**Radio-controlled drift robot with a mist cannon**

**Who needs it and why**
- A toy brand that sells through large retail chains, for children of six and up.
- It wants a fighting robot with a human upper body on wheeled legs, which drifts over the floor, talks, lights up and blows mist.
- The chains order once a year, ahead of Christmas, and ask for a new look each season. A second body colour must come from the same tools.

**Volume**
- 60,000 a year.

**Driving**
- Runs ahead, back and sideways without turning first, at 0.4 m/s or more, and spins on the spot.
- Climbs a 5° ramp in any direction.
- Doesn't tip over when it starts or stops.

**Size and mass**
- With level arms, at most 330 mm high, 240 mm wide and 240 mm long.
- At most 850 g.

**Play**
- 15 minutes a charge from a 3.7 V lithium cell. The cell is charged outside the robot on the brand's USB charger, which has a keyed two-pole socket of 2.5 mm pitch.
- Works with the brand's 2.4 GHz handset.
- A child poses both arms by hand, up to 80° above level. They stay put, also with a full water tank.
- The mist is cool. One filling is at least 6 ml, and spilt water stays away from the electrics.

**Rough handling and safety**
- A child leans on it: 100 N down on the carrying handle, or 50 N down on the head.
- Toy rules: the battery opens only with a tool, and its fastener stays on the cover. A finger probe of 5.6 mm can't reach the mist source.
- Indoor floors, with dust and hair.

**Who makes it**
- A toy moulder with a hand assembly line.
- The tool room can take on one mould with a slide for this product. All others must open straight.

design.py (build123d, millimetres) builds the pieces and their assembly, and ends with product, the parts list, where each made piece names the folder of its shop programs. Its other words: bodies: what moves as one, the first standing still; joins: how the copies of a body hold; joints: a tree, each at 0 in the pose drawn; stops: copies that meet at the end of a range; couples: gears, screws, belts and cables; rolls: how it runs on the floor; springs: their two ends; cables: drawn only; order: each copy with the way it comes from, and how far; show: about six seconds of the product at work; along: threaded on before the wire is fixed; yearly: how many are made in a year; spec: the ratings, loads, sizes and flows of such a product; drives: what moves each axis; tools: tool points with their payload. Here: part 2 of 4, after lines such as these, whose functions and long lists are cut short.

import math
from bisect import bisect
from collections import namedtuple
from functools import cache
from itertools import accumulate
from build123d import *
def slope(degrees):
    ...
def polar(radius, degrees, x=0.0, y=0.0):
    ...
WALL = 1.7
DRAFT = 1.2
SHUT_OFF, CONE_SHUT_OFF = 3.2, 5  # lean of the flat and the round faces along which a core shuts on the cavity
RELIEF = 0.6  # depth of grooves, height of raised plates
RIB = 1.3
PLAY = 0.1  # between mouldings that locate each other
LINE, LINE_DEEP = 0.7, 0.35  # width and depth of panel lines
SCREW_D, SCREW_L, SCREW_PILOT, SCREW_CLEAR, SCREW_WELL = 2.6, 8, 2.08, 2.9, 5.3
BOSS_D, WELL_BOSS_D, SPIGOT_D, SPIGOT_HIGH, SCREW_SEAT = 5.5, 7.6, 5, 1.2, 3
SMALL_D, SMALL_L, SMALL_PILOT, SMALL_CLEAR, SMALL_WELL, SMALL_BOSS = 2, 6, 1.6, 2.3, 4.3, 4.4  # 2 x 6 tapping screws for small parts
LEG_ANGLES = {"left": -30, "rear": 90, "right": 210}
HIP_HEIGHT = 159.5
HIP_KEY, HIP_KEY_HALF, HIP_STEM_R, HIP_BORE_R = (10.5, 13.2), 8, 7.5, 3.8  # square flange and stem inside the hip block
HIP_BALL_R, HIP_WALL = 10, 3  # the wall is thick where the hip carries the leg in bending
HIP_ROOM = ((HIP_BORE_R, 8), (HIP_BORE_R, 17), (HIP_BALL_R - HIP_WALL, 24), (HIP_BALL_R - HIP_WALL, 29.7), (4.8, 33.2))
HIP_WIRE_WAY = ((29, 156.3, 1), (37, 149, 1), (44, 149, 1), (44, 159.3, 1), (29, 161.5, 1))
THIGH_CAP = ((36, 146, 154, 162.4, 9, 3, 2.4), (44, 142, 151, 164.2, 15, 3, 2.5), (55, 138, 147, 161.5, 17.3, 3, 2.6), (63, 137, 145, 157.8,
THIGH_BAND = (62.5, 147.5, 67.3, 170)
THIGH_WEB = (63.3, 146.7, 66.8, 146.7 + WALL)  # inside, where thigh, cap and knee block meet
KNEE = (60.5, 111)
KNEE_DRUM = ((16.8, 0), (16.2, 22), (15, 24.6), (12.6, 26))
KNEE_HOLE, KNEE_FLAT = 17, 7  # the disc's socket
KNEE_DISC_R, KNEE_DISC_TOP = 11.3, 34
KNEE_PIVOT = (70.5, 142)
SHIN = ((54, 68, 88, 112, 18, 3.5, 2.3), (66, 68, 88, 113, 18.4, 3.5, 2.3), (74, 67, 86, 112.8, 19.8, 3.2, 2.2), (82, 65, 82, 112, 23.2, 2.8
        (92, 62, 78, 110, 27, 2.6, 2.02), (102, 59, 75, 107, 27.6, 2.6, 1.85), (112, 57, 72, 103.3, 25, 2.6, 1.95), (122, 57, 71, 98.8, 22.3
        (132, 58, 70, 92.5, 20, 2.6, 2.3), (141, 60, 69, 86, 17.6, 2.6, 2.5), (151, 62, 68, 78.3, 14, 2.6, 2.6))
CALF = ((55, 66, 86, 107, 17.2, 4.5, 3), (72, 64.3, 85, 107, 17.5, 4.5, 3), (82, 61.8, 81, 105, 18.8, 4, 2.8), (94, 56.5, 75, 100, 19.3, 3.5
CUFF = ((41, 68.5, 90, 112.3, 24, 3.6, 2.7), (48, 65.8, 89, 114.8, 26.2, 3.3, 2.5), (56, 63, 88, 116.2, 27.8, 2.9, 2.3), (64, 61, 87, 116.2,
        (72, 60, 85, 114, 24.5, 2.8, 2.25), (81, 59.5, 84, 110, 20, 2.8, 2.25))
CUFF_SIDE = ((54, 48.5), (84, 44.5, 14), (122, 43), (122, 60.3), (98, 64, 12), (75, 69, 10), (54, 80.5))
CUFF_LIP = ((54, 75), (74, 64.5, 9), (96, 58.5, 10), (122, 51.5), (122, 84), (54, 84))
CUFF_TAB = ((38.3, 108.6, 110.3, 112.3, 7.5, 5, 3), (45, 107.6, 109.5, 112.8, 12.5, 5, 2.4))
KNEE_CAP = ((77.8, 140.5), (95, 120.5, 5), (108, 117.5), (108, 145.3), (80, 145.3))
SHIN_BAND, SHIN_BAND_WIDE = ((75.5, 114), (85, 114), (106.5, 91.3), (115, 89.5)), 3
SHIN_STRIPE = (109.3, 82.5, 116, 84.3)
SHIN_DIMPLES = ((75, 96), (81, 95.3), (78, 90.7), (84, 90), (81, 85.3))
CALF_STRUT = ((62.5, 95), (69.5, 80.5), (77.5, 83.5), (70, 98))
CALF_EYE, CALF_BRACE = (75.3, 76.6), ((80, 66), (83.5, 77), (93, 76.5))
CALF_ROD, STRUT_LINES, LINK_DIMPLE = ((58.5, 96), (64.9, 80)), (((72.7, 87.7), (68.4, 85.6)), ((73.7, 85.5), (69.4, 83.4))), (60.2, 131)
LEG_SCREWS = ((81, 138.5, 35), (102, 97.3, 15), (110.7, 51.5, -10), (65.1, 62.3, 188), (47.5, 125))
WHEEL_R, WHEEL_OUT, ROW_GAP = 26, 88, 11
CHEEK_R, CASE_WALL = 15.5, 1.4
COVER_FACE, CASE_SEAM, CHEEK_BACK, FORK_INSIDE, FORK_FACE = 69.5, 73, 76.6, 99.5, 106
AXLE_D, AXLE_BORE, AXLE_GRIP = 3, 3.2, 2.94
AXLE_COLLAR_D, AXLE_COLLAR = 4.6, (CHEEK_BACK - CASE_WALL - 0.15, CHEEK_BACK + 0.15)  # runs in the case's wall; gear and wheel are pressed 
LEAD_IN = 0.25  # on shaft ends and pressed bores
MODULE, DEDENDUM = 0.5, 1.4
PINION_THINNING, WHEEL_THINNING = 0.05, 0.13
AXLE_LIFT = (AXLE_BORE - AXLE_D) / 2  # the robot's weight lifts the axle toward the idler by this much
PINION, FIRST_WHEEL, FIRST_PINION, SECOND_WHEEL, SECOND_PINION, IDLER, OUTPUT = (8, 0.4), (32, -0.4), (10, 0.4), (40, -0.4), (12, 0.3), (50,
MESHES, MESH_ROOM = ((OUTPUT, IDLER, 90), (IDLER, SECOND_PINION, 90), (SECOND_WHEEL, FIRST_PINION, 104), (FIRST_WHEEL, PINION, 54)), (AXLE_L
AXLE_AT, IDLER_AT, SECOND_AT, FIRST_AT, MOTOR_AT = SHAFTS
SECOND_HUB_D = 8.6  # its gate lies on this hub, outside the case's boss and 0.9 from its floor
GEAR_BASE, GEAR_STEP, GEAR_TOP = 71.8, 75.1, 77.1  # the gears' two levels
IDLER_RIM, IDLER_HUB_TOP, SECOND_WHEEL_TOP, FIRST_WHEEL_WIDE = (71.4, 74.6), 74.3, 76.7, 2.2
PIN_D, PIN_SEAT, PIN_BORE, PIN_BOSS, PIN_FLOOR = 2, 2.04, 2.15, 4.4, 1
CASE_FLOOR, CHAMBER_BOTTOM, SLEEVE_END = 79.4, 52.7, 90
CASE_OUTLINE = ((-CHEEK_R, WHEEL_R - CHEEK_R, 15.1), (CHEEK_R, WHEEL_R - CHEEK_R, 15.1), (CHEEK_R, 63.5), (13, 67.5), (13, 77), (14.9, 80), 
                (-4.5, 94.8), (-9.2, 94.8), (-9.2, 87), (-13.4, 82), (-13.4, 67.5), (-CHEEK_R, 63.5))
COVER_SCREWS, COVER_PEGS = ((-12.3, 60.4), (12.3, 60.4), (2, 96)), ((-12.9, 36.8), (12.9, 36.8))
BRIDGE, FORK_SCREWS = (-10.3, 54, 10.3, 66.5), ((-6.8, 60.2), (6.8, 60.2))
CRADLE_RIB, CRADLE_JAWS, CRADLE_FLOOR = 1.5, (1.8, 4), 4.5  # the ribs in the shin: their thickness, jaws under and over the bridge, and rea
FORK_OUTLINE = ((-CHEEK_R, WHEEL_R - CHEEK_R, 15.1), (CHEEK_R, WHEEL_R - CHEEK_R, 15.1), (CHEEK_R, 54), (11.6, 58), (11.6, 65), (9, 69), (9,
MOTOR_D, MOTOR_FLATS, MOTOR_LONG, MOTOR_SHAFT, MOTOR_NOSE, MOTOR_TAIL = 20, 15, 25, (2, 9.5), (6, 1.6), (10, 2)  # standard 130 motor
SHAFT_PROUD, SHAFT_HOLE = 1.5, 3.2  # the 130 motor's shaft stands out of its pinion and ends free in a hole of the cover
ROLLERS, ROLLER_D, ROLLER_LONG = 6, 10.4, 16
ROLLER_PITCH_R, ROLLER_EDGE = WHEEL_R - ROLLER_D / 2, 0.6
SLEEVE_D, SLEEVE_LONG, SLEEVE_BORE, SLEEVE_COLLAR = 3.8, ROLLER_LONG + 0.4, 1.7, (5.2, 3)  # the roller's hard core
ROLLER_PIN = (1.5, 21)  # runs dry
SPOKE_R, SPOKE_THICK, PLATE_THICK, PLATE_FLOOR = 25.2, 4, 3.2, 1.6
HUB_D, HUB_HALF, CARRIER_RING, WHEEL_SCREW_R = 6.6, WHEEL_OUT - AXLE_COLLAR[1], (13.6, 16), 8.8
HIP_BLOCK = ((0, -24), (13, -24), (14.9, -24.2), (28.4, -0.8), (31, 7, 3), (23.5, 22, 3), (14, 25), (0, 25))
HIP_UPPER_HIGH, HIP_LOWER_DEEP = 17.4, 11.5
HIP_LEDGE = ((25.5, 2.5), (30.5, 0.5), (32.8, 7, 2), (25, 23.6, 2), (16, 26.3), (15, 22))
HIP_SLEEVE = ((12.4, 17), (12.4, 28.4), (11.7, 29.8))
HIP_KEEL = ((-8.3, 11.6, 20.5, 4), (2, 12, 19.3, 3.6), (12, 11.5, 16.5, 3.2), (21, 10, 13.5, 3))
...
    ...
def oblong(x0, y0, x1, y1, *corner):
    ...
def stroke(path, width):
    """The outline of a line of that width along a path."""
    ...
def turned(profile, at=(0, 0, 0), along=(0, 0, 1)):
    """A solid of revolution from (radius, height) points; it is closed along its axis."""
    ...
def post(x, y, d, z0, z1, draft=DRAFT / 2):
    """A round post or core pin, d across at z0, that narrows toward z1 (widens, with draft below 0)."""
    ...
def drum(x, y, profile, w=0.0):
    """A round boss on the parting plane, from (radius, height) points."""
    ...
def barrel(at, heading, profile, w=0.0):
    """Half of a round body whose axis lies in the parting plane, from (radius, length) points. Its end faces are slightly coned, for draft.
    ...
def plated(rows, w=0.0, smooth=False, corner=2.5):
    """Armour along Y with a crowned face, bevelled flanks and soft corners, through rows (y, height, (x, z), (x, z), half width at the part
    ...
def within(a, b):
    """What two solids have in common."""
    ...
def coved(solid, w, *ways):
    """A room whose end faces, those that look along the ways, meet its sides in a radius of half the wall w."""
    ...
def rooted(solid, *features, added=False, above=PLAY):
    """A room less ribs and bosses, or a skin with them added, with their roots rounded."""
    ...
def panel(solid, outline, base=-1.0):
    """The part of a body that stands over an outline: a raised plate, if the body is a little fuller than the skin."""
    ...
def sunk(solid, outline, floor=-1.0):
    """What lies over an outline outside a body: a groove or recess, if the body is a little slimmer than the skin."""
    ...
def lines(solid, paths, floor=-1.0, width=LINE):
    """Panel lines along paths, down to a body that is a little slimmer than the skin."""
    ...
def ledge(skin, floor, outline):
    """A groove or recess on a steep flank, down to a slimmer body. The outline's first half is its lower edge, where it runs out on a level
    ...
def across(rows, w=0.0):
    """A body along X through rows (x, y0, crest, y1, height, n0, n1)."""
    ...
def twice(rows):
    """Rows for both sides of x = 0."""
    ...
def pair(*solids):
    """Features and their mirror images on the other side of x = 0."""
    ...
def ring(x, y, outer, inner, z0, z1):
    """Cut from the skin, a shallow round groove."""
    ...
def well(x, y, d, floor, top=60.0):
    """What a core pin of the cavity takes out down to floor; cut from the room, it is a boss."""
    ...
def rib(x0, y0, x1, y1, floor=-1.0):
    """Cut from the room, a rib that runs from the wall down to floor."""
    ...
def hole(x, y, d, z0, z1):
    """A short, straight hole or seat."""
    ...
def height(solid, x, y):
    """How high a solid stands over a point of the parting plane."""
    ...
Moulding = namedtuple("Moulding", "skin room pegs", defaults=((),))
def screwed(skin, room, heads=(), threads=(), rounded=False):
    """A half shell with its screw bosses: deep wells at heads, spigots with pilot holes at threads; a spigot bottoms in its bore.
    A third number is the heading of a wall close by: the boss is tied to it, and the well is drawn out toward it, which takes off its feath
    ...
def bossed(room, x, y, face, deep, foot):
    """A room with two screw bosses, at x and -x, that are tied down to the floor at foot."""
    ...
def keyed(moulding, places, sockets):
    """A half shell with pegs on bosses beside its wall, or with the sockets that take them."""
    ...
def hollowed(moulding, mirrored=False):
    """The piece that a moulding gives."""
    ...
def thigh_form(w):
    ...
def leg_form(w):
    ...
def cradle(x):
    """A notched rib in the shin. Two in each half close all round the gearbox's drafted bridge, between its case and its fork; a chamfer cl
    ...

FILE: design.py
@cache
def leg_halves():
    """Skin and room that both halves of a leg share."""
    with BuildPart() as skin:
        add(leg_form(0))
        add(slab(oblong(HIP_KEY[0], HIP_HEIGHT - HIP_KEY_HALF, HIP_KEY[1], HIP_HEIGHT + HIP_KEY_HALF), 0, HIP_KEY_HALF, draft=DRAFT / 2))
        add(body(CUFF_TAB))
        add(within(panel(body(CUFF, -RELIEF), CUFF_LIP), slab(CUFF_SIDE, -1, 40, 0.5)))
        add(panel(body(SHIN, -RELIEF), KNEE_CAP))
        add(panel(body(CALF, -1.2), CALF_STRUT))
        add(panel(body(CALF, -1), stroke(CALF_BRACE, 2.4)))
        add(panel(body(CALF, -0.7), stroke(CALF_ROD, 2.2)))
        add(hole(*CALF_EYE, 8, 16.2, 19.6))
        add(panel(across(THIGH_CAP, -RELIEF), oblong(*THIGH_BAND)))
        add(hole(*KNEE_PIVOT, 8.4, 16, 17.8))
        add(hole(*KNEE, 2 * KNEE_DISC_R + 0.4, KNEE_DRUM[-1][1], 30), mode=Mode.SUBTRACT)
        add(ring(*CALF_EYE, 5.8, 3.6, 19, 21), mode=Mode.SUBTRACT)
        add(sunk(body(SHIN, RELIEF), stroke(SHIN_BAND, SHIN_BAND_WIDE)), mode=Mode.SUBTRACT)
        add(sunk(body(SHIN, RELIEF), oblong(*SHIN_STRIPE)), mode=Mode.SUBTRACT)
        add([well(x, y, 3, height(body(SHIN), x, y) - RELIEF) for x, y in SHIN_DIMPLES], mode=Mode.SUBTRACT)
        add(lines(body(CALF, -0.7), STRUT_LINES, 5, 1), mode=Mode.SUBTRACT)
        add(well(*LINK_DIMPLE, 3, 19 - RELIEF), mode=Mode.SUBTRACT)
    with BuildPart() as room:
        add(leg_form(WALL))
        add(window(oblong(COVER_FACE - 0.2, 31, FORK_FACE + 0.2, 56.8), 0, CHEEK_R + 0.3, bevel=1))
        add(slab(oblong(FORK_INSIDE - 4.5, 56, FORK_FACE - 2, 68), 0, 12))
        add(window(oblong(CHEEK_BACK + 0.4, 32, FORK_INSIDE - 0.4, 49.5), 0, 21.3))
        add([cradle(x) for x in (CASE_FLOOR + 1.5 * PLAY, FORK_INSIDE - 1.5 * PLAY - CRADLE_RIB)], mode=Mode.SUBTRACT)
        # Thick-walled stem, ball and thigh, with a way through them for the motor's leads
        add(rib(8, HIP_HEIGHT - 18, 45, HIP_HEIGHT + 12), mode=Mode.SUBTRACT)
        add(shut_off(barrel((0, HIP_HEIGHT), 0, HIP_ROOM), 180, -HIP_ROOM[0][1] - 1))
        add(thigh_form(HIP_WALL))
        add([slab(HIP_WIRE_WAY, 0, 2.5), slab(oblong(40.3, 152, 47, 160.2, 1), 0, 7.5)])
        add([rib(*THIGH_WEB), rib(78.5, LEG_SCREWS[0][1] + 2.7, 88, 148)], mode=Mode.SUBTRACT)
        add(knee_socket(0, 20, KNEE_DRUM[-1][1] + 0.3))
    return skin.part, room.part


def knee_socket(more, z0, z1):
    """The knee disc's spigot: round with a flat, so that the disc's bar lies level."""
    return within(post(*KNEE, KNEE_HOLE + 2 * more, z0, z1), slab(oblong(0, KNEE[1] - KNEE_FLAT - more, 120, 160), z0 - 1, z1 + 1, draft=DRAFT / 2))


@cache
def leg_shell(heads):
    return screwed(*leg_halves(), **{"heads" if heads else "threads": LEG_SCREWS})


def make_leg_screw_half():
    return hollowed(leg_shell(True))


def make_leg_boss_half():
    return hollowed(leg_shell(False), mirrored=True)


@cache
def knee_disc():
    x, y = KNEE
    seat, top = KNEE_DRUM[-1][1], KNEE_DISC_TOP - KNEE_DRUM[-1][1]
    face = hole(0, 0, 15.1, top - RELIEF, top + 1).cut(slab(oblong(-9, -1.1, 9, 1.1), 0, top + 2, draft=0))
    with BuildPart() as skin:
        add(turned([(KNEE_DISC_R, 0), (KNEE_DISC_R - 0.5, top - 0.8), (KNEE_DISC_R - 1.3, top)]))
        add([face, ring(0, 0, 19.1, 17.1, top - RELIEF, top + 1)], mode=Mode.SUBTRACT)
    bore = Pos(-x, -y, -seat) * knee_socket(-1.5, seat - 5, seat + top - 2)
    spigot = Pos(-x, -y, -seat) * within(hole(x, y, KNEE_HOLE - 0.2, seat - 2.5, seat), slab(oblong(0, y - KNEE_FLAT + 0.1, 120, 160), 0, 60, draft=0))
    return Moulding(skin.part, bore, [spigot.cut(bore)])


def make_knee_disc():
    return hollowed(knee_disc())


# ---------------------------------------------------------------- Gearboxes
def motor_section(more, z0, z1, draft=0.0):
    """The 130 motor's can: round with two flats."""
    x, y = MOTOR_AT
    return within(post(x, y, MOTOR_D + 2 * more, z0, z1, draft), slab(oblong(x - 20, y - MOTOR_FLATS / 2 - more, x + 20, y + MOTOR_FLATS / 2 + more), z0, z1, draft=draft))


@cache
def gear_case():
    cheek, floor, end = CHEEK_BACK - CASE_SEAM, CASE_FLOOR - CASE_SEAM, FORK_INSIDE - CASE_SEAM
    with BuildPart() as skin:
        add(rooted(slab(CASE_OUTLINE, 0, floor, draft=DRAFT / 2), slab(oblong(*BRIDGE, 1.5), floor - PLAY, end, draft=DRAFT / 2), added=True))
        add(pocket(oblong(-20, 0, 20, CHAMBER_BOTTOM), cheek), mode=Mode.SUBTRACT)
        add(coved(pocket(inset(oblong(*BRIDGE), CASE_WALL), floor).cut(*(post(x, y, BOSS_D + 0.4, floor - 1, 61) for x, y in FORK_SCREWS)), CASE_WALL, MINUS_Z), mode=Mode.SUBTRACT)
        add([turned([(SPIGOT_D / 2, end), (SPIGOT_D / 2, end + SPIGOT_HIGH - 0.3), (SPIGOT_D / 2 - 0.3, end + SPIGOT_HIGH)], (x, y, 0)) for x, y in FORK_SCREWS])
        add([post(x, y, SCREW_PILOT, end + 2, floor + 2) for x, y in FORK_SCREWS], mode=Mode.SUBTRACT)
        add(motor_section(1.8, floor, SLEEVE_END - CASE_SEAM, DRAFT))
        add(motor_section(PLAY, floor, 30, -DRAFT), mode=Mode.SUBTRACT)
    with BuildPart() as room:
        add(slab(CASE_OUTLINE, 0, floor, CASE_WALL, DRAFT / 2))
        add(pocket(oblong(-20, 0, 20, CHAMBER_BOTTOM), cheek, CASE_WALL), mode=Mode.SUBTRACT)
        fillet([edge for edge in room.edges() if edge.bounding_box().min.Z > PLAY], CASE_WALL / 2)
        add([well(x, y, SMALL_BOSS - 0.1, -1) for x, y in COVER_SCREWS], mode=Mode.SUBTRACT)
        add(rib(COVER_SCREWS[2][0] - 1.9, COVER_SCREWS[2][1], COVER_SCREWS[2][0] + 1.9, 101), mode=Mode.SUBTRACT)
        add([post(x, y, SMALL_PILOT, 0, floor - 1) for x, y in COVER_SCREWS])
        add([hole(x, y, 4.8, -1, 20) for x, y in COVER_PEGS], mode=Mode.SUBTRACT)
        add([hole(x, y, 2.4 + PLAY, 0, 2.1) for x, y in COVER_PEGS])
        for at, hub, back in ((IDLER_AT, IDLER_HUB_TOP, cheek), (SECOND_AT, GEAR_TOP, floor), (FIRST_AT, GEAR_TOP, floor)):
            add(hole(*at, PIN_BOSS, hub + PLAY - CASE_SEAM, 20), mode=Mode.SUBTRACT)
            add(hole(*at, PIN_SEAT, 0.5, back - PIN_FLOOR))
        add([hole(*AXLE_AT, AXLE_COLLAR_D + 2 * AXLE_LIFT, 1, cheek + 1), hole(*MOTOR_AT, MOTOR_NOSE[0] + PLAY, 1, floor + 1)])
    return Moulding(skin.part, room.part)


def make_gear_case():
    return hollowed(gear_case())


@cache
def gear_cover():
    deep = CASE_SEAM - COVER_FACE
    with BuildPart() as skin:
        add(slab(CASE_OUTLINE, 0, deep, draft=DRAFT / 2, bevel=1.1))
        for x, y in COVER_SCREWS:
            add(turned([(SMALL_CLEAR / 2, -1), (SMALL_CLEAR / 2, 1.6), (SMALL_WELL / 2, 1.6), (SMALL_WELL / 2, 5)], (x, y, 0)), mode=Mode.SUBTRACT)
    with BuildPart() as room:
        add(slab(CASE_OUTLINE, 0, deep, CASE_WALL, DRAFT / 2, 0.3))
        add([hole(x, y, SMALL_WELL + 2.1, -1, 5) for x, y in COVER_SCREWS], mode=Mode.SUBTRACT)
        for at in (IDLER_AT, SECOND_AT, FIRST_AT):
            add(hole(*at, PIN_BOSS, CASE_SEAM - GEAR_BASE + PLAY, 5), mode=Mode.SUBTRACT)
            add(hole(*at, PIN_SEAT, 0.5, deep - PIN_FLOOR))
        add([hole(*AXLE_AT, AXLE_BORE, 1, deep + 1), hole(*MOTOR_AT, SHAFT_HOLE, 1, deep + 1)])
    # Two pegs enter the case's rim and line the pin bores up
    pegs = [hole(x, y, 2.4, -1.8, 0) for x, y in COVER_PEGS]
    return Moulding(skin.part, room.part.cut(*(hole(x, y, 3.2, -1, 5) for x, y in COVER_PEGS)), pegs)


def make_gear_cover():
    return hollowed(gear_cover(), mirrored=True)


@cache
def fork():
    """The outer cheek: it carries the axle's far end, and its tongue keeps the motor in its sleeve."""
    deep, motor_end = FORK_FACE - FORK_INSIDE, CASE_FLOOR + MOTOR_LONG + PLAY - FORK_INSIDE
    with BuildPart() as skin:
        add(slab(FORK_OUTLINE, 0, deep, draft=DRAFT / 2, bevel=1.8))
        add(hole(*MOTOR_AT, MOTOR_TAIL[0] + 0.4, motor_end - 1, deep + 1), mode=Mode.SUBTRACT)
    with BuildPart() as room:
        add(slab(FORK_OUTLINE, 0, deep + 0.2 - PLAY, CASE_WALL + 0.2, DRAFT / 2, 1))
        add(window(oblong(-15, MOTOR_AT[1] - MOTOR_FLATS / 2 - 0.2, 15, 90), 0, motor_end))
        add(well(*AXLE_AT, AXLE_BORE + 3, -1), mode=Mode.SUBTRACT)
        add(post(*AXLE_AT, AXLE_BORE + 0.1, 0, deep + 1))
    return screwed(skin.part, room.part, heads=FORK_SCREWS)


def make_fork():
    return hollowed(fork())


def teeth(gear):
    """The face of a 20 degree involute spur gear, with a tooth on +x."""
    count, shift = gear
    addendum, thinning = (0.88, PINION_THINNING) if count < 14 else (1, WHEEL_THINNING)
    pitch_r, angle = MODULE * count / 2, math.radians(20)
    base_r, root_r, tip_r = pitch_r * math.cos(angle), pitch_r + MODULE * (shift - DEDENDUM), pitch_r + MODULE * (shift + addendum)
    thick = MODULE * (math.pi / 2 + 2 * shift * math.tan(angle)) - thinning

    def half(r):
        rolled = math.acos(min(base_r / r, 1))
        return math.degrees(thick / (2 * pitch_r) + math.tan(angle) - angle - math.tan(rolled) + rolled)

    foot = max(base_r, root_r + 0.1)
    flank, edges = (foot, 0.6 * foot + 0.4 * tip_r, tip_r), []
    for k in range(count):
        up, down = ([polar(r, k * 360 / count + side * half(r)) for r in flank] for side in (-1, 1))
        roots = [polar(root_r, turn * 360 / count + side * half(root_r)) for turn, side in ((k, -1), (k, 1), (k + 1, -1))]
        edges += [Edge.make_line(roots[0], up[0]), Edge.make_three_point_arc(*up), Edge.make_line(up[2], down[2]),
                  Edge.make_three_point_arc(*down[::-1]), Edge.make_line(down[0], roots[1]), Edge.make_line(roots[1], roots[2])]
    return Face(Wire(edges))


def toothed(gear, z0, z1):
    return Solid.extrude(Pos(0, 0, z0 - GEAR_BASE) * teeth(gear), (0, 0, z1 - z0))


def led_in(d, z0, z1):
    """A gear's bore with a lead-in at both ends."""
    r, z0, z1 = d / 2, z0 - GEAR_BASE, z1 - GEAR_BASE
    return turned([(r + LEAD_IN, z0 - 1), (r + LEAD_IN, z0), (r, z0 + LEAD_IN), (r, z1 - LEAD_IN), (r + LEAD_IN, z1), (r + LEAD_IN, z1 + 1)])


def webbed_gear(gear, hub_d, hub, bore):
    """A gear on the lower level, cored out on both sides of its web."""
    (z0, z1), rim_d = (z - GEAR_BASE for z in IDLER_RIM), MODULE * (gear[0] - 8)
    with BuildPart() as piece:
        add(toothed(gear, *IDLER_RIM))
        add([hole(0, 0, rim_d, z0 - 1, z0 + 1), hole(0, 0, rim_d, z1 - 1, z1 + 1)], mode=Mode.SUBTRACT)
        add(hole(0, 0, hub_d, hub[0] - GEAR_BASE, hub[1] - GEAR_BASE))
        add(led_in(bore, *hub), mode=Mode.SUBTRACT)
    return piece.part


def make_output_gear():
    return webbed_gear(OUTPUT, 6.4, (COVER_FACE + CASE_WALL + PLAY, AXLE_COLLAR[0]), AXLE_GRIP)


def make_idler_gear():
    return webbed_gear(IDLER, PIN_BOSS + 0.4, (GEAR_BASE, IDLER_HUB_TOP), PIN_BORE)


def make_second_gear():
    with BuildPart() as piece:
        add(toothed(SECOND_PINION, GEAR_BASE, GEAR_STEP))
        add(toothed(SECOND_WHEEL, GEAR_STEP, SECOND_WHEEL_TOP))
        add(hole(0, 0, SECOND_HUB_D, GEAR_STEP - GEAR_BASE, GEAR_TOP - GEAR_BASE))
        Hole(PIN_BORE / 2)
    return piece.part


def make_first_gear():
    with BuildPart() as piece:
        add(toothed(FIRST_WHEEL, GEAR_BASE, GEAR_BASE + FIRST_WHEEL_WIDE))
        add(toothed(FIRST_PINION, GEAR_BASE + FIRST_WHEEL_WIDE, GEAR_TOP))
        Hole(PIN_BORE / 2)
    return piece.part


def make_motor_pinion():
    """It goes on hub first, until the shaft's end bottoms in the recess of the press's ram."""
    tip = CASE_FLOOR - MOTOR_SHAFT[1] + SHAFT_PROUD
    with BuildPart() as piece:
        add(toothed(PINION, tip, GEAR_STEP - 0.3))
        add(hole(0, 0, 4.6, GEAR_STEP - 0.3 - GEAR_BASE, GEAR_TOP - GEAR_BASE))
        add(led_in(MOTOR_SHAFT[0] - 0.06, tip - 1, GEAR_TOP), mode=Mode.SUBTRACT)
    return piece.part


def gear_phases():
    """How far each shaft of the train is turned so that its teeth mesh, from the axle up."""
    return list(accumulate(MESHES, lambda turn, mesh: mesh[2] + 180 - (180 - (mesh[2] - turn) * mesh[0][0]) / mesh[1][0], initial=0))


def steel_pin(d, length):
    with BuildPart() as pin:
        Cylinder(d / 2, length, align=(Align.CENTER, Align.CENTER, Align.MIN))
        chamfer(pin.edges().filter_by(GeomType.CIRCLE), d / 10)
    return pin.part


def axle_profile():
    r, collar, end, (z0, z1) = AXLE_D / 2, AXLE_COLLAR_D / 2, FORK_FACE - COVER_FACE, (z - COVER_FACE for z in AXLE_COLLAR)
    return [(r - LEAD_IN, 0), (r, LEAD_IN), (r, z0 - 0.15), (r + 0.15, z0), (collar - 0.2, z0), (collar, z0 + 0.2),
            (collar, z1 - 0.2), (collar - 0.2, z1), (r + 0.15, z1), (r, z1 + 0.15), (r, end - LEAD_IN), (r - LEAD_IN, end)]


def make_axle():
    with BuildPart() as axle:
        add(turned(axle_profile()))
    return axle.part


def make_gear_pin():
    return steel_pin(PIN_D, CASE_FLOOR - COVER_FACE - 2 * PIN_FLOOR - PLAY)


def make_idler_pin():
    return steel_pin(PIN_D, CHEEK_BACK - COVER_FACE - 2 * PIN_FLOOR - PLAY)


def make_roller_pin():
    return steel_pin(*ROLLER_PIN)


def make_motor():
    with BuildPart() as can:
        add(Pos(-MOTOR_AT[0], -MOTOR_AT[1]) * motor_section(0, 0, MOTOR_LONG))
        add([hole(0, 0, MOTOR_NOSE[0], -MOTOR_NOSE[1], 0), hole(0, 0, MOTOR_TAIL[0], MOTOR_LONG, MOTOR_LONG + MOTOR_TAIL[1])])
        add(hole(0, 0, MOTOR_SHAFT[0] + 0.06, -5, MOTOR_LONG), mode=Mode.SUBTRACT)
    return can.part


def make_motor_shaft():
    r, tip = MOTOR_SHAFT[0] / 2, -MOTOR_SHAFT[1]
    return turned([(r - LEAD_IN, tip), (r, tip + LEAD_IN), (r, MOTOR_LONG - 0.05)])


# ---------------------------------------------------------------- Omni wheels
def round_wheel(count, start=0.0):
    return [Rot(0, 0, start + k * 360 / count) for k in range(count)]


def pin_grooves():
    d, half = ROLLER_PIN[0] + 0.04, ROLLER_PIN[1] / 2 + PLAY
    return [turn * turned([(d / 2, -half), (d / 2, half)], (ROLLER_PITCH_R, 0, 0), (0, 1, 0)) for turn in round_wheel(ROLLERS)]


def spokes(blank, draft=DRAFT / 2):
    """A disc cut to one row's spokes, with half a groove for each roller pin in its face z = 0."""
    reach = SLEEVE_LONG / 2 + 0.2
    window = pocket([(ROLLER_PITCH_R - 4.3, -reach, 1.1), (30, -reach), (30, reach), (ROLLER_PITCH_R - 4.3, reach, 1.1), (ROLLER_PITCH_R - 6.9, 0, 8)], -0.5, top=8, draft=draft)
    return blank.cut(*(turn * window for turn in round_wheel(ROLLERS)), *pin_grooves())


def make_wheel_plate():
    with BuildPart() as plate:
        add(spokes(turned([(SPOKE_R, 0), (SPOKE_R - 0.3, 1.3), (SPOKE_R - 1.2, 2.5), (SPOKE_R - 2.4, PLATE_THICK)])))
        add(well(0, 0, 2 * CARRIER_RING[0] - 1, PLATE_FLOOR), mode=Mode.SUBTRACT)
        Hole(HUB_D / 2 + PLAY)
        with PolarLocations(WHEEL_SCREW_R, 3):
            Hole(SMALL_CLEAR / 2)
    return plate.part


OTHER_ROW = Rot(0, 0, 180 / ROLLERS) * Rot(180, 0, 0)
ROWS = (Location(), OTHER_ROW)


def carrier_spokes():
    return spokes(post(0, 0, 2 * SPOKE_R - 0.1, 0, SPOKE_THICK, -DRAFT), -DRAFT).mirror(Plane.XY.offset(ROW_GAP / 4))


def make_wheel_carrier():
    level, gap, (inner, outer), web = ROW_GAP / 2, ROW_GAP / 2 - SPOKE_THICK, CARRIER_RING, 0.8
    disc, screws = carrier_spokes(), [polar(WHEEL_SCREW_R, 120 * k) for k in range(3)]
    bore = [(AXLE_GRIP / 2 + 0.025, 3), (AXLE_BORE / 2, 3.4), (AXLE_BORE / 2 + 0.15, HUB_HALF + 1)]
    with BuildPart() as carrier:
        add(hole(0, 0, 2 * outer, -gap, gap))
        for row in ROWS:
            add(row * disc)
            add(row * post(0, 0, 2 * inner - 0.1, web, 8, -DRAFT), mode=Mode.SUBTRACT)
            add([row * post(0, 0, HUB_D + 0.1, web, HUB_HALF), *(row * post(x, y, SMALL_BOSS, web, level) for x, y in screws)])
            add([row * post(x, y, SMALL_PILOT, level, 0.4) for x, y in screws], mode=Mode.SUBTRACT)
        add(turned([(r, -z) for r, z in reversed(bore)] + [(AXLE_GRIP / 2 - 0.01, 0), *bore]), mode=Mode.SUBTRACT)
    return carrier.part


def sleeve_outline():
    half, (collar_d, collar_long) = SLEEVE_LONG / 2, SLEEVE_COLLAR
    side = [(collar_d / 2, collar_long / 2), (SLEEVE_D / 2 + 0.06, collar_long / 2), (SLEEVE_D / 2, half)]
    return turned([*((r, -z) for r, z in reversed(side)), *side])


def make_roller_sleeve():
    """The roller's acetal bearing. Its ends stand proud of the tread and take the thrust on the spokes; its collar keys the tread."""
    r, half = SLEEVE_BORE / 2, SLEEVE_LONG / 2
    with BuildPart() as core:
        add(sleeve_outline())
        add(turned([(r + 0.08, -half), (r, 0), (r + 0.08, half)]), mode=Mode.SUBTRACT)
    return core.part

def make_roller():
    """The soft tread, moulded over its sleeve."""
    half = ROLLER_LONG / 2
    tread = half - ROLLER_EDGE
    end_r = math.sqrt(WHEEL_R ** 2 - tread ** 2) - ROLLER_PITCH_R
    face_r = end_r - ROLLER_EDGE - 0.2
    with BuildPart() as roller:
        with BuildSketch(Plane.XZ):
            with BuildLine():
                ThreePointArc((end_r, -tread), (ROLLER_D / 2, 0), (end_r, tread))
                Polyline((end_r, tread), (face_r, half), (0, half), (0, -half), (face_r, -half), (end_r, -tread))
            make_face()
        revolve(axis=Axis.Z)
        add(sleeve_outline(), mode=Mode.SUBTRACT)
    return roller.part


# ---------------------------------------------------------------- Hip block
def at_hips(*solids):
    return [Rot(0, 0, angle) * solid for angle in LEG_ANGLES.values() for solid in solids]


def hip_form(high, w):
    with BuildPart() as form:
        add(slab(both(HIP_BLOCK[1:-1]), 0, high, w, bevel=2.5))
        add(at_hips(barrel((0, 0), 0, HIP_SLEEVE, w)))
    return form.part


def hip_seats(room):
    """Walls round each leg's square flange, and seats for its stem and ball."""
    x0, x1, half = HIP_KEY[0] - PLAY, HIP_KEY[1] + PLAY, HIP_KEY_HALF + PLAY
    frame = rib(x0 - RIB, -half - RIB, x1 + RIB, half + RIB).cut(slab(oblong(x0, -half, x1, half), -2, 30, draft=DRAFT / 2))
    seats = (barrel((0, 0), 0, ((HIP_BORE_R, 6), (HIP_BORE_R, x0 + 1))), barrel((0, 0), 0, ((HIP_STEM_R + PLAY, x1 - 1), (HIP_STEM_R + PLAY, x1 + 3))),
             shut_off(barrel((0, 0), 0, ((HIP_BALL_R + PLAY, 23), (HIP_BALL_R + PLAY, 33))), 0, 32))
    return rooted(room, *at_hips(frame)).fuse(*at_hips(*seats))


@cache
def hip_upper():
    x, level, (wide, thick, over) = HIP_LUG[0], HIP_LUG[1] - HIP_HEIGHT, HIP_LUG_SIZE
    face, r = PELVIS_SEAM + (level - HIP_UPPER_HIGH) * slope(DRAFT / 2) / 2, SCREW_CLEAR / 2
    # A blade of the core rises through the roof and forms each lug's hole as an arch
    blade, foot = slab(oblong(x - r, face - thick - 2, x + r, face + 2), HIP_UPPER_HIGH - 3, level + r, -0.1, DRAFT / 2), (level + r) * slope(SHUT_OFF)
    blade = shut_off(shut_off(blade, 90, face + foot), 270, thick - face + foot)
    braces = pair(rib(x - wide / 2 - 2.5, face + 0.7, HIP_BLOCK[4][0] + 2, face + 0.7 + RIB, HIP_UPPER_HIGH - 7))
    corners = slab(oblong(x - 3, face - 5, x + 3, face + 2), level, level + 3, draft=0).cut(turned([(r + 0.02, -5), (r + 0.02, 2)], (x, face, level), (0, 1, 0)))
    with BuildPart() as skin:
        add(hip_form(HIP_UPPER_HIGH, 0))
        add(pair(slab(HIP_LEDGE, 0, 5.5, bevel=1)))
        add(pair(slab(oblong(RAIL_X[0], RAIL_Y[0], RAIL_X[1], RAIL_Y[1]), HIP_UPPER_HIGH, HIP_UPPER_HIGH + 2.5, bevel=0.4)))
        add(pair(slab(oblong(x - wide / 2, face - thick, x + wide / 2, face), HIP_UPPER_HIGH, level + over, draft=DRAFT / 2, bevel=0.5)))
    with BuildPart() as room:
        add(hip_seats(rooted(hip_form(HIP_UPPER_HIGH, WALL), *braces, above=HIP_UPPER_HIGH - 7 + PLAY)))
        add(post(0, 0, WIRE_WAY_D, 10, HIP_UPPER_HIGH + 1))
        add(pair(blade.cut(corners)))
    return screwed(skin.part, room.part, threads=HIP_SCREWS, rounded=True)


def make_hip_upper():
    return hollowed(hip_upper())


@cache
def hip_lower():
    skin, room = (hip_form(HIP_LOWER_DEEP, w).fuse(coved(body(keel, w), w, PLUS_Y, MINUS_Y)) for keel, w in ((HIP_KEEL, 0), (HIP_KEEL_ROOM, WALL)))
    return screwed(skin.fuse(*pair(slab(HIP_LEDGE, 0, 2.5, bevel=1))), hip_seats(room), heads=HIP_SCREWS)


def make_hip_lower():
    return hollowed(hip_lower(), mirrored=True)


# ---------------------------------------------------------------- Pelvis
def pelvis_form(side, w):
    """The belt, with the apron or the tail; as a room, the belt's floor runs on through these."""
    floor = BELT[side][0][0]
    with BuildPart() as form:
        add(coved(plated(BELT[side], w), w, PLUS_Y, MINUS_Y))
        apron = coved(plated(APRON if side == "front" else TAIL, w), w, PLUS_Y, MINUS_Y)
        add(rooted(apron, rib(-28, floor - 0.2, 28, floor + w)) if w else apron)
    return form.part


@cache
def pelvis(side):
    floor, top, deep, (flange, y0, y1) = BELT[side][0][0], BELT[side][-1][0], WAIST_NECK_DEPTH[side], WAIST_FLANGE
    riser = [(WAIST_NECK, y1), (WAIST_NECK, WAIST_TOP)] if side == "back" else []
    lug_end, relief = HIP_LUG[0] + HIP_LUG_SIZE[0] / 2 + 3 * PLAY, TRUNK_GATE[1] / 2 + GATE_RELIEF[0]
    # The floor's underside is drafted down from the seam, so that it comes to bear on the far edges of the hip block's roof
    under = HIP_HEIGHT + HIP_UPPER_HIGH + (abs(HIP_BLOCK[0 if side == "front" else -1][1] - PELVIS_SEAM) - 2.5) * slope(DRAFT / 2)
    end, neck = WAIST_TOP if riser else y1, slab(both([(WAIST_NECK, top - 2), (WAIST_NECK, y0), (flange, y0), (flange, y1), *riser]), 0, deep, draft=DRAFT / 2)
    half, foot, high = PELVIS_MOUTH[side]
    mouth = window(oblong(-half, foot, half, floor + 1), 0, high)
    with BuildPart() as skin:
        add(rooted(pelvis_form(side, 0), shut_off(neck, 90, end), added=True))
        add(within(mouth, Pos(0, -1.5) * plated(BELT[side], 0.5)))
        add(pair(panel(plated(BELT[side], -1), BELT_PAD[side])))
        if side == "front":
            add(panel(plated(APRON, -0.9), both(APRON_VENT), 30))
            add([panel(plated(APRON, -0.45), both(APRON_PLATE), 25), panel(plated(APRON, -0.9), both(APRON_STRIP), 30)])
            add([sunk(plated(APRON, 0.3), oblong(-half, y - 0.8, half, y + 0.8), 30) for half, y in APRON_SLOTS], mode=Mode.SUBTRACT)
        else:
            add(sunk(plated(TAIL, LINE_DEEP), oblong(*TAIL_SLOT), 30).cut(post(*TAIL_RIVET, 35, 61)), mode=Mode.SUBTRACT)
            add(pair(*lines(plated(TAIL, LINE_DEEP), [TAIL_LINE], 31)), mode=Mode.SUBTRACT)
            add(pocket(oblong(TRUNK_GATE[0] - relief, top - GATE_RELIEF[1], TRUNK_GATE[0] + relief, top + 1), TRUNK_SEAM - PELVIS_SEAM - 2.5), mode=Mode.SUBTRACT)
    with BuildPart() as room:
        add(pelvis_form(side, WALL))
        add(shut_off(coved(slab(oblong(WALL - WAIST_NECK, top - 5, WAIST_NECK - WALL, end + 2), 0, deep - WALL), WALL, PLUS_Z), 90, end))
        add(within(mouth, slab(oblong(-40, 120, 40, under), 0, high + 1, draft=DRAFT / 2)))
        if side == "front":
            # The apron hooks under the hip block, in front of its keel
            add(window(oblong(-16, 130, 16, HIP_HEIGHT), 0, PELVIS_SEAM - HIP_KEEL[0][0] + 0.3))
            add(slab(oblong(-RAIL_X[1], floor - 2, RAIL_X[1], floor + 4), 0, 12))
            add(slab(oblong(-lug_end, floor - 2, lug_end, floor + 4), 0, HIP_LUG_SIZE[1] + 2 * PLAY))
        else:
            add(post(0, HIP_HEIGHT, 2 * (TAIL_ARCH_R + (TAIL[0][1] - 20) * slope(CONE_SHUT_OFF)), 20, 45, CONE_SHUT_OFF))
            add(slab(oblong(-RAIL_X[1] - 0.2, floor - 2, RAIL_X[1] + 0.2, floor + 4), 0, RAIL_Y[1] + PLAY - PELVIS_SEAM, draft=DRAFT / 2))
            add(pair(hole(*WAIST_SCREW, SCREW_CLEAR, deep - WALL - 1, deep + 1)))
    if side == "front":
        return screwed(skin.part, room.part, threads=PELVIS_SCREWS)
    ties = pair(rib(HIP_LUG[0] - 1.8, HIP_LUG[1], HIP_LUG[0] + 1.8, PELVIS_SCREWS[0][1]), rib(HIP_LUG[0] - 2.4, floor + 1, HIP_LUG[0] + 2.4, HIP_LUG[1]))
    return screwed(skin.part, bossed(room.part.cut(*ties), *HIP_LUG, 0, 16, floor + 1), heads=PELVIS_SCREWS)


def make_pelvis_front():
    return hollowed(pelvis("front"))


def make_pelvis_back():
    return hollowed(pelvis("back"), mirrored=True)


# ---------------------------------------------------------------- Trunk
AT_SHOULDER = Pos(*SHOULDER) * Rot(0, 0, SHOULDER_TILT)


def hood(side, w):
    return body(tuple((*line, *depth) for line, depth in zip(HOOD_LINE, HOOD_DEPTH[side])), w)


def chest(w):
    return across(twice(CHEST), w)


def waist(side, w):
    return body(tuple((*line, depth, 3.5) for line, depth in zip(WAIST_LINE, WAIST_DEPTH[side])), w)


def socket_lines():
    return pair(AT_SHOULDER * lines(across(SOCKET, LINE_DEEP), [SOCKET_LINE])[0])


def trunk_form(side, w):
    with BuildPart() as form:
        add(hood(side, w))
        add(coved(waist(side, w), w, MINUS_Y))
        add(pair(AT_SHOULDER * coved(across(SOCKET, w), w, PLUS_X)))
        add(coved(across(twice([(x, y0, (y0 + y1) / 2, y1, depth, 2.4, 2.4) for (x, y0, y1), depth in zip(WAIST_DRUM, WAIST_DRUM_DEPTH[side])]), w), w, PLUS_X, MINUS_X))
        if side == "front":
            add(chest(w))
            add(coved(plated(BREAST, w, smooth=True), w, MINUS_Y))
            add(plated(RIB_BAND, w))
    return form.part


def lug_sweep(side):
    """The room that the shoulder's stop lug sweeps through in one half of the trunk."""
    angle = ARM_RANGE[1] if side == "front" else -ARM_RANGE[0]
    stop = Pos(FLANGE_X[0] - 2, 0, 0) * Rot(angle, 0, 0) * Solid.make_box(7, 40, 40, Plane((0, -20, LUG_HALF - 40)))
    return within(stop, barrel((0, 0), 0, ((LUG_R + 1.2, FLANGE_X[0] - 3), (LUG_R + 1.2, FLANGE_X[1] + 1))))


def trunk_room(side, *features):
    """The room in a half of the trunk, with the seats of both shoulders and of the waist, less other ribs and bosses whose roots are rounded."""
    stop_y = (LUG_R - 5.6, LUG_R - 3.2) if side == "front" else (-LUG_HALF - 2.4, -LUG_HALF + 0.3)
    stop = rib(RING_X, stop_y[0], SHOULDER_FACE - 1, stop_y[1], 0.5).cut(lug_sweep(side), barrel((0, 0), 0, ((FLANGE_R + 0.4, RING_X - 3), (FLANGE_R + 0.4, SHOULDER_FACE))))
    ring_wall, ring_seat = rib(RING_X - 1.1, -15, RING_X + 1.1, 13.5), barrel((0, 0), 0, ((RING_SEAT_R, RING_X - 3), (RING_SEAT_R, RING_X + 3)))
    journal = shut_off(barrel((0, 0), 0, ((JOURNAL_R + 0.15, SHOULDER_FACE - 3), (JOURNAL_R + 0.15, SHOULDER_FACE + 2))), 0, SHOULDER_FACE + 1)
    neck = WAIST_NECK_DEPTH[side] + (TRUNK_SEAM - PELVIS_SEAM) * (1 if side == "front" else -1)
    with BuildPart() as room:
        add(rooted(trunk_form(side, WALL), *pair(AT_SHOULDER * ring_wall), *features, above=1))
        add(pair(AT_SHOULDER * stop), mode=Mode.SUBTRACT)
        add(pair(AT_SHOULDER * ring_seat, AT_SHOULDER * journal))
        add(window(oblong(-WAIST_NECK - PLAY / 2, 196, WAIST_NECK + PLAY / 2, 201), 0, neck + (PLAY if side == "front" else 0)))
    return room.part if side == "front" else bossed(room.part, *WAIST_SCREW, neck, SCREW_L - 0.5, WAIST_LINE[0][0] + 1)


@cache
def trunk_front():
    breast = plated(BREAST, -0.8, smooth=True)
    with BuildPart() as skin:
        add(trunk_form("front", 0))
        add([panel(breast, both(COLLAR_RIM), 15), panel(breast, both(BIB), 35)])
        add(panel(breast, oblong(-5, BIB_STUD[1] - 1.1, 5, BIB_STUD[1] + 1.1), 45))
        add(pair(turned([(3.4, 48.8), (3.4, 51.6), (2.1, 51.6), (1.9, 52.6), (1.1, 53.3)], (*BIB_STUD, 0))))
        add(within(breast, post(0, BREAST_DISC[0], BREAST_DISC[1], 50, 60)))
        add(ring(0, BREAST_DISC[0], 11.5, 9, 50, 58).cut(plated(BREAST, -0.25, smooth=True)), mode=Mode.SUBTRACT)
        add([drum(x, y, SCREW_EAR) for x, y in TRUNK_SCREWS[:2]])
        add(pair(within(chest(-0.9), post(*CHEST_LENS, LENS_D + 5.6, 25, 50)), within(chest(-0.8), post(*CHEST_STUD, 5, 20, 50)), panel(chest(-RELIEF), CHEST_PLATE, 5)))
        add(pair(panel(breast, oblong(*COLLAR_PLATE), 8), panel(plated(RIB_BAND, -RELIEF), RIB_PLATE, 20)))
        add(pair(*(panel(plated(RIB_BAND, -0.9), oblong(x, y - 0.5, x + 3.4, y + 0.5), 20) for x, y in HOSE_RIBS)))
        add(panel(waist("front", -RELIEF), oblong(*WAIST_TAB), 25))
        add(pair(ring(*CHEST_STUD, 3.4, 2, 20, 50).cut(chest(LINE_DEEP - 0.8))), mode=Mode.SUBTRACT)
        add(socket_lines(), mode=Mode.SUBTRACT)
        add(coved(pocket(both(COLLAR), COLLAR_FLOOR), WALL, MINUS_Z), mode=Mode.SUBTRACT)
        add(pocket(inset(oblong(*NECK), -PLAY), COLLAR_FLOOR - 0.6, top=8), mode=Mode.SUBTRACT)
    with BuildPart() as room:
        add(trunk_room("front", *pair(rib(*WAIST_RIB), well(*CHEST_LENS, LENS_D + 3.2, LENS_SEAT))))
        add(pocket(both(COLLAR), COLLAR_FLOOR - 0.3, WALL), mode=Mode.SUBTRACT)
        add(pocket(inset(oblong(*NECK), -1), NECK_SEAT, top=8), mode=Mode.SUBTRACT)
        add([hole(*NECK_SCREW, SCREW_CLEAR, 1, COLLAR_FLOOR - 0.4), slab(oblong(*NECK_WIRES), 1, COLLAR_FLOOR - 0.4, draft=0)])
        add(pair(within(chest(-0.9), post(*CHEST_LENS, LENS_D + 0.3, LENS_SEAT - 1, 48))))
    return screwed(skin.part, room.part, threads=TRUNK_SCREWS)


def make_trunk_front():
    return hollowed(trunk_front())


def pack_reliefs():
    """The two pods and the spine on the backpack; the pods run across the hatch's edge."""
    return [*pair(Pos(*PACK_POD_AT) * body(PACK_POD)), panel(hood("back", -0.9), oblong(*PACK_SPINE, 2), 30)]


def cell_room(more):
    return turned([(CELL_D / 2 + more, -CELL_LONG / 2), (CELL_D / 2 + more, CELL_LONG / 2)], (0, CELL_HEIGHT, BAY_FLOOR + 0.5 + CELL_D / 2), (1, 0, 0))


@cache
def trunk_back():
    opening, tongue = inset(both(HATCH[1:-1]), -0.2), oblong(-HATCH[1][0] - 0.2, HATCH[0][1] - 0.2, HATCH[1][0] + 0.2, BAY[1] + 1)
    knob_x, knob_y = (KNOB[0] + SWITCH_TRAVEL) / 2 + KNOB_SPARE, KNOB[1] / 2 + 0.3
    relief, tongue_end = HATCH_GATE[0] / 2 + GATE_RELIEF[0], HATCH[0][1]
    # Low fences seat the battery connector against the bay's top wall
    side, end = CONNECTOR_Y - BATTERY_SOCKET[1] / 2 - PLAY, CONNECTOR_HALF + PLAY
    fences = [slab(oblong(-end + 2, side - RIB, end - 2, side), BAY_FLOOR - 1, BAY_FLOOR + 3, draft=DRAFT / 2),
              *pair(slab(oblong(end, side + 1, end + RIB, BAY[3]), BAY_FLOOR - 1, BAY_FLOOR + 1.4, draft=DRAFT / 2))]
    cradles = [slab(oblong(x - 0.7, BAY[1] - 1, x + 0.7, CELL_HEIGHT + 8.5), BAY_FLOOR - 1, BAY_FLOOR + 5.5, draft=DRAFT / 2).cut(cell_room(PLAY)) for x in CELL_RIBS]
    with BuildPart() as skin:
        add(trunk_form("back", 0))
        add([*pack_reliefs()[:2], *(drum(x, y, SCREW_EAR) for x, y in TRUNK_SCREWS[:2])])
        add(panel(hood("back", -RELIEF), both(PACK_PANEL[1:-1]), 25))
        add(pair(*(panel(AT_SHOULDER * across(SOCKET, -high), outline, 8) for high, outline in BLADES)))
        add(panel(waist("back", -1), both(PACK_TAB), 10))
        add(socket_lines(), mode=Mode.SUBTRACT)
        add(pair(*(ledge(hood("back", 0), hood("back", LINE_DEEP), outline) for outline in (stroke(PACK_LINE, 0.9), PACK_NOTCH))), mode=Mode.SUBTRACT)
        add(pair(sunk(hood("back", LINE_DEEP), oblong(*SPEAKER_BAR), 15)), mode=Mode.SUBTRACT)
        add(pair(*(sunk(AT_SHOULDER * across(SOCKET, RELIEF), stroke(vent, 1.5), 15) for vent in BACK_VENTS)), mode=Mode.SUBTRACT)
        add(pocket(opening, 10, draft=0).cut(hood("back", WALL + 0.05)), mode=Mode.SUBTRACT)
        add(coved(pocket(oblong(*BAY, 1), BAY_FLOOR), RIB, MINUS_Z).cut(*cradles, *fences), mode=Mode.SUBTRACT)
        add(pocket(inset(tongue, 0.1), HATCH_SEAT), mode=Mode.SUBTRACT)
        add(pocket(oblong(-HATCH[3][0] - 0.2, HATCH_SWING, HATCH[3][0] + 0.2, HATCH[4][1] + 0.2), BAY_FLOOR).cut(*fences), mode=Mode.SUBTRACT)
        add(post(*HATCH_SCREW, INSERT_D, HATCH_SEAT + 0.5, HATCH_SEAT - INSERT_LONG - 1.5), mode=Mode.SUBTRACT)
        add(pocket(oblong(-knob_x - 1.2, SWITCH_HEIGHT - knob_y - 1.1, knob_x + 1.2, SWITCH_HEIGHT + knob_y + 1.1), SWITCH_FACE + 3.8), mode=Mode.SUBTRACT)
        add([pocket(oblong(side * x - SLOT_WIDE / 2, SLOT_FOOT, side * x + SLOT_WIDE / 2, y, 0.7), SPEAKER_SEAT + 3) for x, y in SPEAKER_SLOTS for side in ((1, -1) if x else (1,))], mode=Mode.SUBTRACT)
        add(pocket(inset(HANDLE, -PLAY), HANDLE_SEAT, top=35), mode=Mode.SUBTRACT)
    with BuildPart() as room:
        add(trunk_room("back", *(well(x, y + BOARD_HEIGHT, SMALL_BOSS, BOARD_SEAT) for x, y in BOARD_HOLES if y < 0)))
        add(pocket(opening, BAY_FLOOR - 0.4, RIB), mode=Mode.SUBTRACT)
        add(slab(oblong(-9, HATCH[0][1] - 3, 9, BAY[1] - 2.7), 10, HATCH_SEAT - WALL).cut(well(*HATCH_SCREW, 2 * INSERT_D + 0.2, HATCH_SEAT - INSERT_LONG - 3)))
        add(pair(pocket(oblong(17.3, 268, 34, 283.5), HANDLE_SEAT - WALL)), mode=Mode.SUBTRACT)
        add([hole(x, y, SMALL_CLEAR, HANDLE_SEAT - 3, HANDLE_SEAT + 1) for x, y in HANDLE_SCREWS])
        add(pair(window(oblong(HATCH_TAB[0] - 0.3, HATCH_TAB[1] + 1.4, HATCH_TAB[2] + 0.3, HATCH_TAB[3] + 0.2), BAY_FLOOR - 3, TAB_LEVELS[1] + 2 * PLAY)))
        add(window(oblong(-relief, tongue_end - PLAY - GATE_RELIEF[1], relief, tongue_end + PLAY), BAY_FLOOR, HATCH_SEAT + HATCH_GATE[1] + GATE_RELIEF[1]))
        add(Pos(*LEAD_HOLE) * slab(oblong(-3.6, -2.4, 3.6, 2.4, 0.8), BAY_FLOOR - 3, BAY_FLOOR + 1, draft=0))
        seat = well(0, SPEAKER_HEIGHT, SPEAKER_D + 3, SPEAKER_SEAT - 2.2)
        add(seat.cut(post(0, SPEAKER_HEIGHT, SPEAKER_D + 0.5, 0, SPEAKER_SEAT), post(0, SPEAKER_HEIGHT, SPEAKER_D - 1.8, SPEAKER_SEAT - 1, 70, CONE_SHUT_OFF)), mode=Mode.SUBTRACT)
        add(pocket(oblong(-knob_x - 2.6, SWITCH_HEIGHT - knob_y - 2.5, knob_x + 2.6, SWITCH_HEIGHT + knob_y + 2.5), SWITCH_FACE + 2.2), mode=Mode.SUBTRACT)
        add(slab(oblong(-knob_x, SWITCH_HEIGHT - knob_y, knob_x, SWITCH_HEIGHT + knob_y), SWITCH_FACE + 1, SWITCH_FACE + 5, draft=0))
        add(pair(well(SWITCH_SCREW_X, SWITCH_HEIGHT, SMALL_BOSS, SWITCH_FACE)), mode=Mode.SUBTRACT)
        add(pair(post(SWITCH_SCREW_X, SWITCH_HEIGHT, SMALL_PILOT, SWITCH_FACE - 1, SWITCH_FACE + 5.2)))
        add(rooted(room.part, *(well(x, y + BOARD_HEIGHT, SMALL_BOSS, BOARD_SEAT) for x, y in BOARD_HOLES if y > 0)), mode=Mode.REPLACE)
        add([post(x, y + BOARD_HEIGHT, SMALL_PILOT, BOARD_SEAT - 1, BOARD_SEAT + 11) for x, y in BOARD_HOLES])
    return screwed(skin.part, room.part, heads=TRUNK_SCREWS)


def make_trunk_back():
    return hollowed(trunk_back(), mirrored=True)


@cache
def hatch():
    outline, (x, y), half = both(HATCH[1:-1]), HATCH_SCREW, HATCH[1][0]
    with BuildPart() as skin:
        add(hood("back", 0))
        add(pair(*lines(hood("back", LINE_DEEP), HATCH_LINES, 20)), mode=Mode.SUBTRACT)
        add(pack_reliefs())
        add(pair(panel(Pos(*PACK_POD_AT) * body(PACK_POD, -0.5), oblong(*POD_TAB), PACK_POD_AT[2] + 1)))
        add(slab(inset(outline, -0.1), BAY_FLOOR - 3, 50, draft=0.8), mode=Mode.INTERSECT)
        add(pair(slab(inset(oblong(*HATCH_TAB), -0.3), TAB_LEVELS[0] - 1, TAB_LEVELS[1], draft=0)))
        add(turned([(SCREW_CLEAR / 2, HATCH_SEAT - 1), (SCREW_CLEAR / 2, HATCH_SEAT + HATCH_PLATE), (SCREW_WELL / 2, HATCH_SEAT + HATCH_PLATE), (SCREW_WELL / 2 + 0.1, 45)], (x, y, 0)), mode=Mode.SUBTRACT)
        add(pocket(oblong(-half + 1.4, y + 4, half - 1.4, y + 7.1), HATCH_SEAT + 1.6), mode=Mode.SUBTRACT)
    with BuildPart() as room:
        add(hood("back", WALL))
        add(pocket(oblong(-half - 3, HATCH[0][1] - 1, half + 3, HATCH[2][1] - 0.3), HATCH_SEAT, top=45, draft=SHUT_OFF), mode=Mode.SUBTRACT)
        add([rib(x - 0.6, BAY[1] + 1.5, x + 0.6, CELL_HEIGHT + 7.2, BAY_FLOOR + 13).cut(cell_room(PLAY)) for x in CELL_RIBS], mode=Mode.SUBTRACT)
        add(pair(pocket(oblong(*HATCH_TAB), TAB_LEVELS[0], top=45, draft=SHUT_OFF)), mode=Mode.SUBTRACT)
        add(rib(-2, CONNECTOR_Y, 2, CONNECTOR_Y + RIB, BAY_FLOOR + BATTERY_SOCKET[2] + PLAY), mode=Mode.SUBTRACT)
        add(hole(x, y, HATCH_WASHER[0] + 0.5, HATCH_SEAT - 1, HATCH_SEAT + HATCH_WASHER[1]))
    return Moulding(skin.part, room.part)


def make_battery_hatch():
    return hollowed(hatch(), mirrored=True)


@cache
def handle():
    skin = slab(HANDLE, 0, HANDLE_THICK, bevel=1.4).fuse(slab(HANDLE_WEB, 0, 3 + WALL))
    return Moulding(skin, Compound([slab(HANDLE_RECESS, 0, 3), *(post(x, y, SMALL_PILOT, 0, 6.5) for x, y in HANDLE_SCREWS)]))


def make_handle():
    return hollowed(handle(), mirrored=True)


def make_switch_knob():
    """It sits on the slider's square stem, and its flange keeps it behind the trunk's window."""
    with BuildPart() as knob:
        Box(KNOB[0] + 3, KNOB[1] + 2, 2, align=(Align.CENTER, Align.CENTER, Align.MIN))
        add(slab(oblong(-KNOB[0] / 2, -KNOB[1] / 2, KNOB[0] / 2, KNOB[1] / 2), 2, 7.4, draft=DRAFT / 2))
        with Locations((0, 0, 7.4)), GridLocations(2, 0, 3, 1):
            Box(0.9, KNOB[1], 0.8, mode=Mode.SUBTRACT)
        Box(3 + 2 * PLAY, 3 + 2 * PLAY, 10, mode=Mode.SUBTRACT)
    return knob.part


def make_chest_lens():
    """A thick lens whose domed face leans outward with the chest and has a diffusing grid; the LED is glued into its bore."""
    dome, under = (Pos(-16.6, 0, -13) * Rot(90, 0, 180) * Solid.make_sphere(r) for r in (30.5, 30.3))
    grid = [Rot(0, 0, turn) * slab(oblong(x - 0.25, -6, x + 0.25, 6), 2, 22, draft=0) for turn in (0, 90) for x in LENS_GRID]
    with BuildPart() as lens:
        add(within(post(0, 0, LENS_D + 0.1, 0, 22), dome))
        add(grid[0].fuse(*grid[1:]).cut(under), mode=Mode.SUBTRACT)
        add(hole(0, 0, LENS_D + 3, -1.4, 0))
        add(turned([(2.62, -1.4), (2.53, 4), (2.3, 6.6), (1.2, 7.6)]), mode=Mode.SUBTRACT)
    return lens.part

# ---------------------------------------------------------------- Head
def head_form(side, w):
    return body(tuple((*line, *depth) for line, depth in zip(HEAD_LINE, HEAD_DEPTH[side])), w)


@cache
def head_front():
    with BuildPart() as skin:
        add(head_form("front", 0))
        add(panel(head_form("front", -0.7), both(CREST[1:]), 3))
        add(panel(head_form("front", -0.5), both(BROW[1:-1]), 3))
        add(slab(both(MOUTH[1:-1]), 14, 21.2, bevel=0.8))
        add(lines(head_form("front", LINE_DEEP - 0.7), CREST_LINES, 10), mode=Mode.SUBTRACT)
        add(pair(pocket(oblong(*MOUTH_LINE), 21.2 - LINE_DEEP)), mode=Mode.SUBTRACT)
        add(pair(pocket(VISOR_CORNER, 6, draft=SHUT_OFF)), mode=Mode.SUBTRACT)
    with BuildPart() as room:
        add(head_form("front", WALL))
        add(pair(rib(2.5, VISOR_FLANGE[3] - 1.9, 5.5, VISOR_FLANGE[3] - 0.6, 1.55)), mode=Mode.SUBTRACT)
        add(within(skin.part, slab(inset(both(VISOR), -0.1), 1.5, 23, draft=DRAFT / 2)))
    return keyed(screwed(skin.part, room.part, threads=[HEAD_SCREW]), HEAD_PEGS, sockets=False)


def make_head_front():
    return hollowed(head_front())


@cache
def head_back():
    end = TRUNK_SEAM - COLLAR_FLOOR + 0.6 - HEAD_SEAM
    with BuildPart() as skin:
        add(head_form("back", 0))
        add(slab(inset(oblong(*NECK), -0.15), 4, end, draft=DRAFT / 2))
        add(post(*NECK_SCREW, SCREW_PILOT, end + 0.1, end - 6.5), mode=Mode.SUBTRACT)
    with BuildPart() as room:
        add(head_form("back", WALL))
        add(slab(oblong(*NECK), 2, end, NECK_WALL, DRAFT / 2))
        add(well(*NECK_SCREW, BOSS_D, end - 8), mode=Mode.SUBTRACT)
        add(slab(oblong(*NECK_WIRES), end - 3, end + 1, draft=0))
        add(pair(rib(7.5, VISOR_FLANGE[1] + 3, 8.8, VISOR_FLANGE[3])), mode=Mode.SUBTRACT)
    return keyed(screwed(skin.part, room.part, heads=[HEAD_SCREW]), HEAD_PEGS, sockets=True)


def make_head_back():
    return hollowed(head_back(), mirrored=True)


@cache
def visor():
    """A light guide: a fin that fills the head's eye slit, on a flange that the head's halves trap."""
    with BuildPart() as skin:
        add(within(slab(both(VISOR), 0, 25, draft=DRAFT / 2), head_form("front", 0.3)))
        add(slab(oblong(*VISOR_FLANGE, 2), 0, 1.45))
        add(post(*EYE_LED, 5.6, 1, 5.8))
    return Moulding(skin.part, turned([(1.55, 0), (1.55, 2.8), (1.2, 4.4)], (*EYE_LED, 0)))


def make_visor():
    return hollowed(visor())


# ---------------------------------------------------------------- Upper arms
def upper_arm_form(w):
    with BuildPart() as form:
        add(across(PAULDRON, w))
        add(barrel((0, 0), 0, SHOULDER_BOSS, w))
        for rows in (BICEPS, ARM_SHANK):
            add(Pos(ARM_MIDDLE, 0) * plated(rows, w))
    return form.part
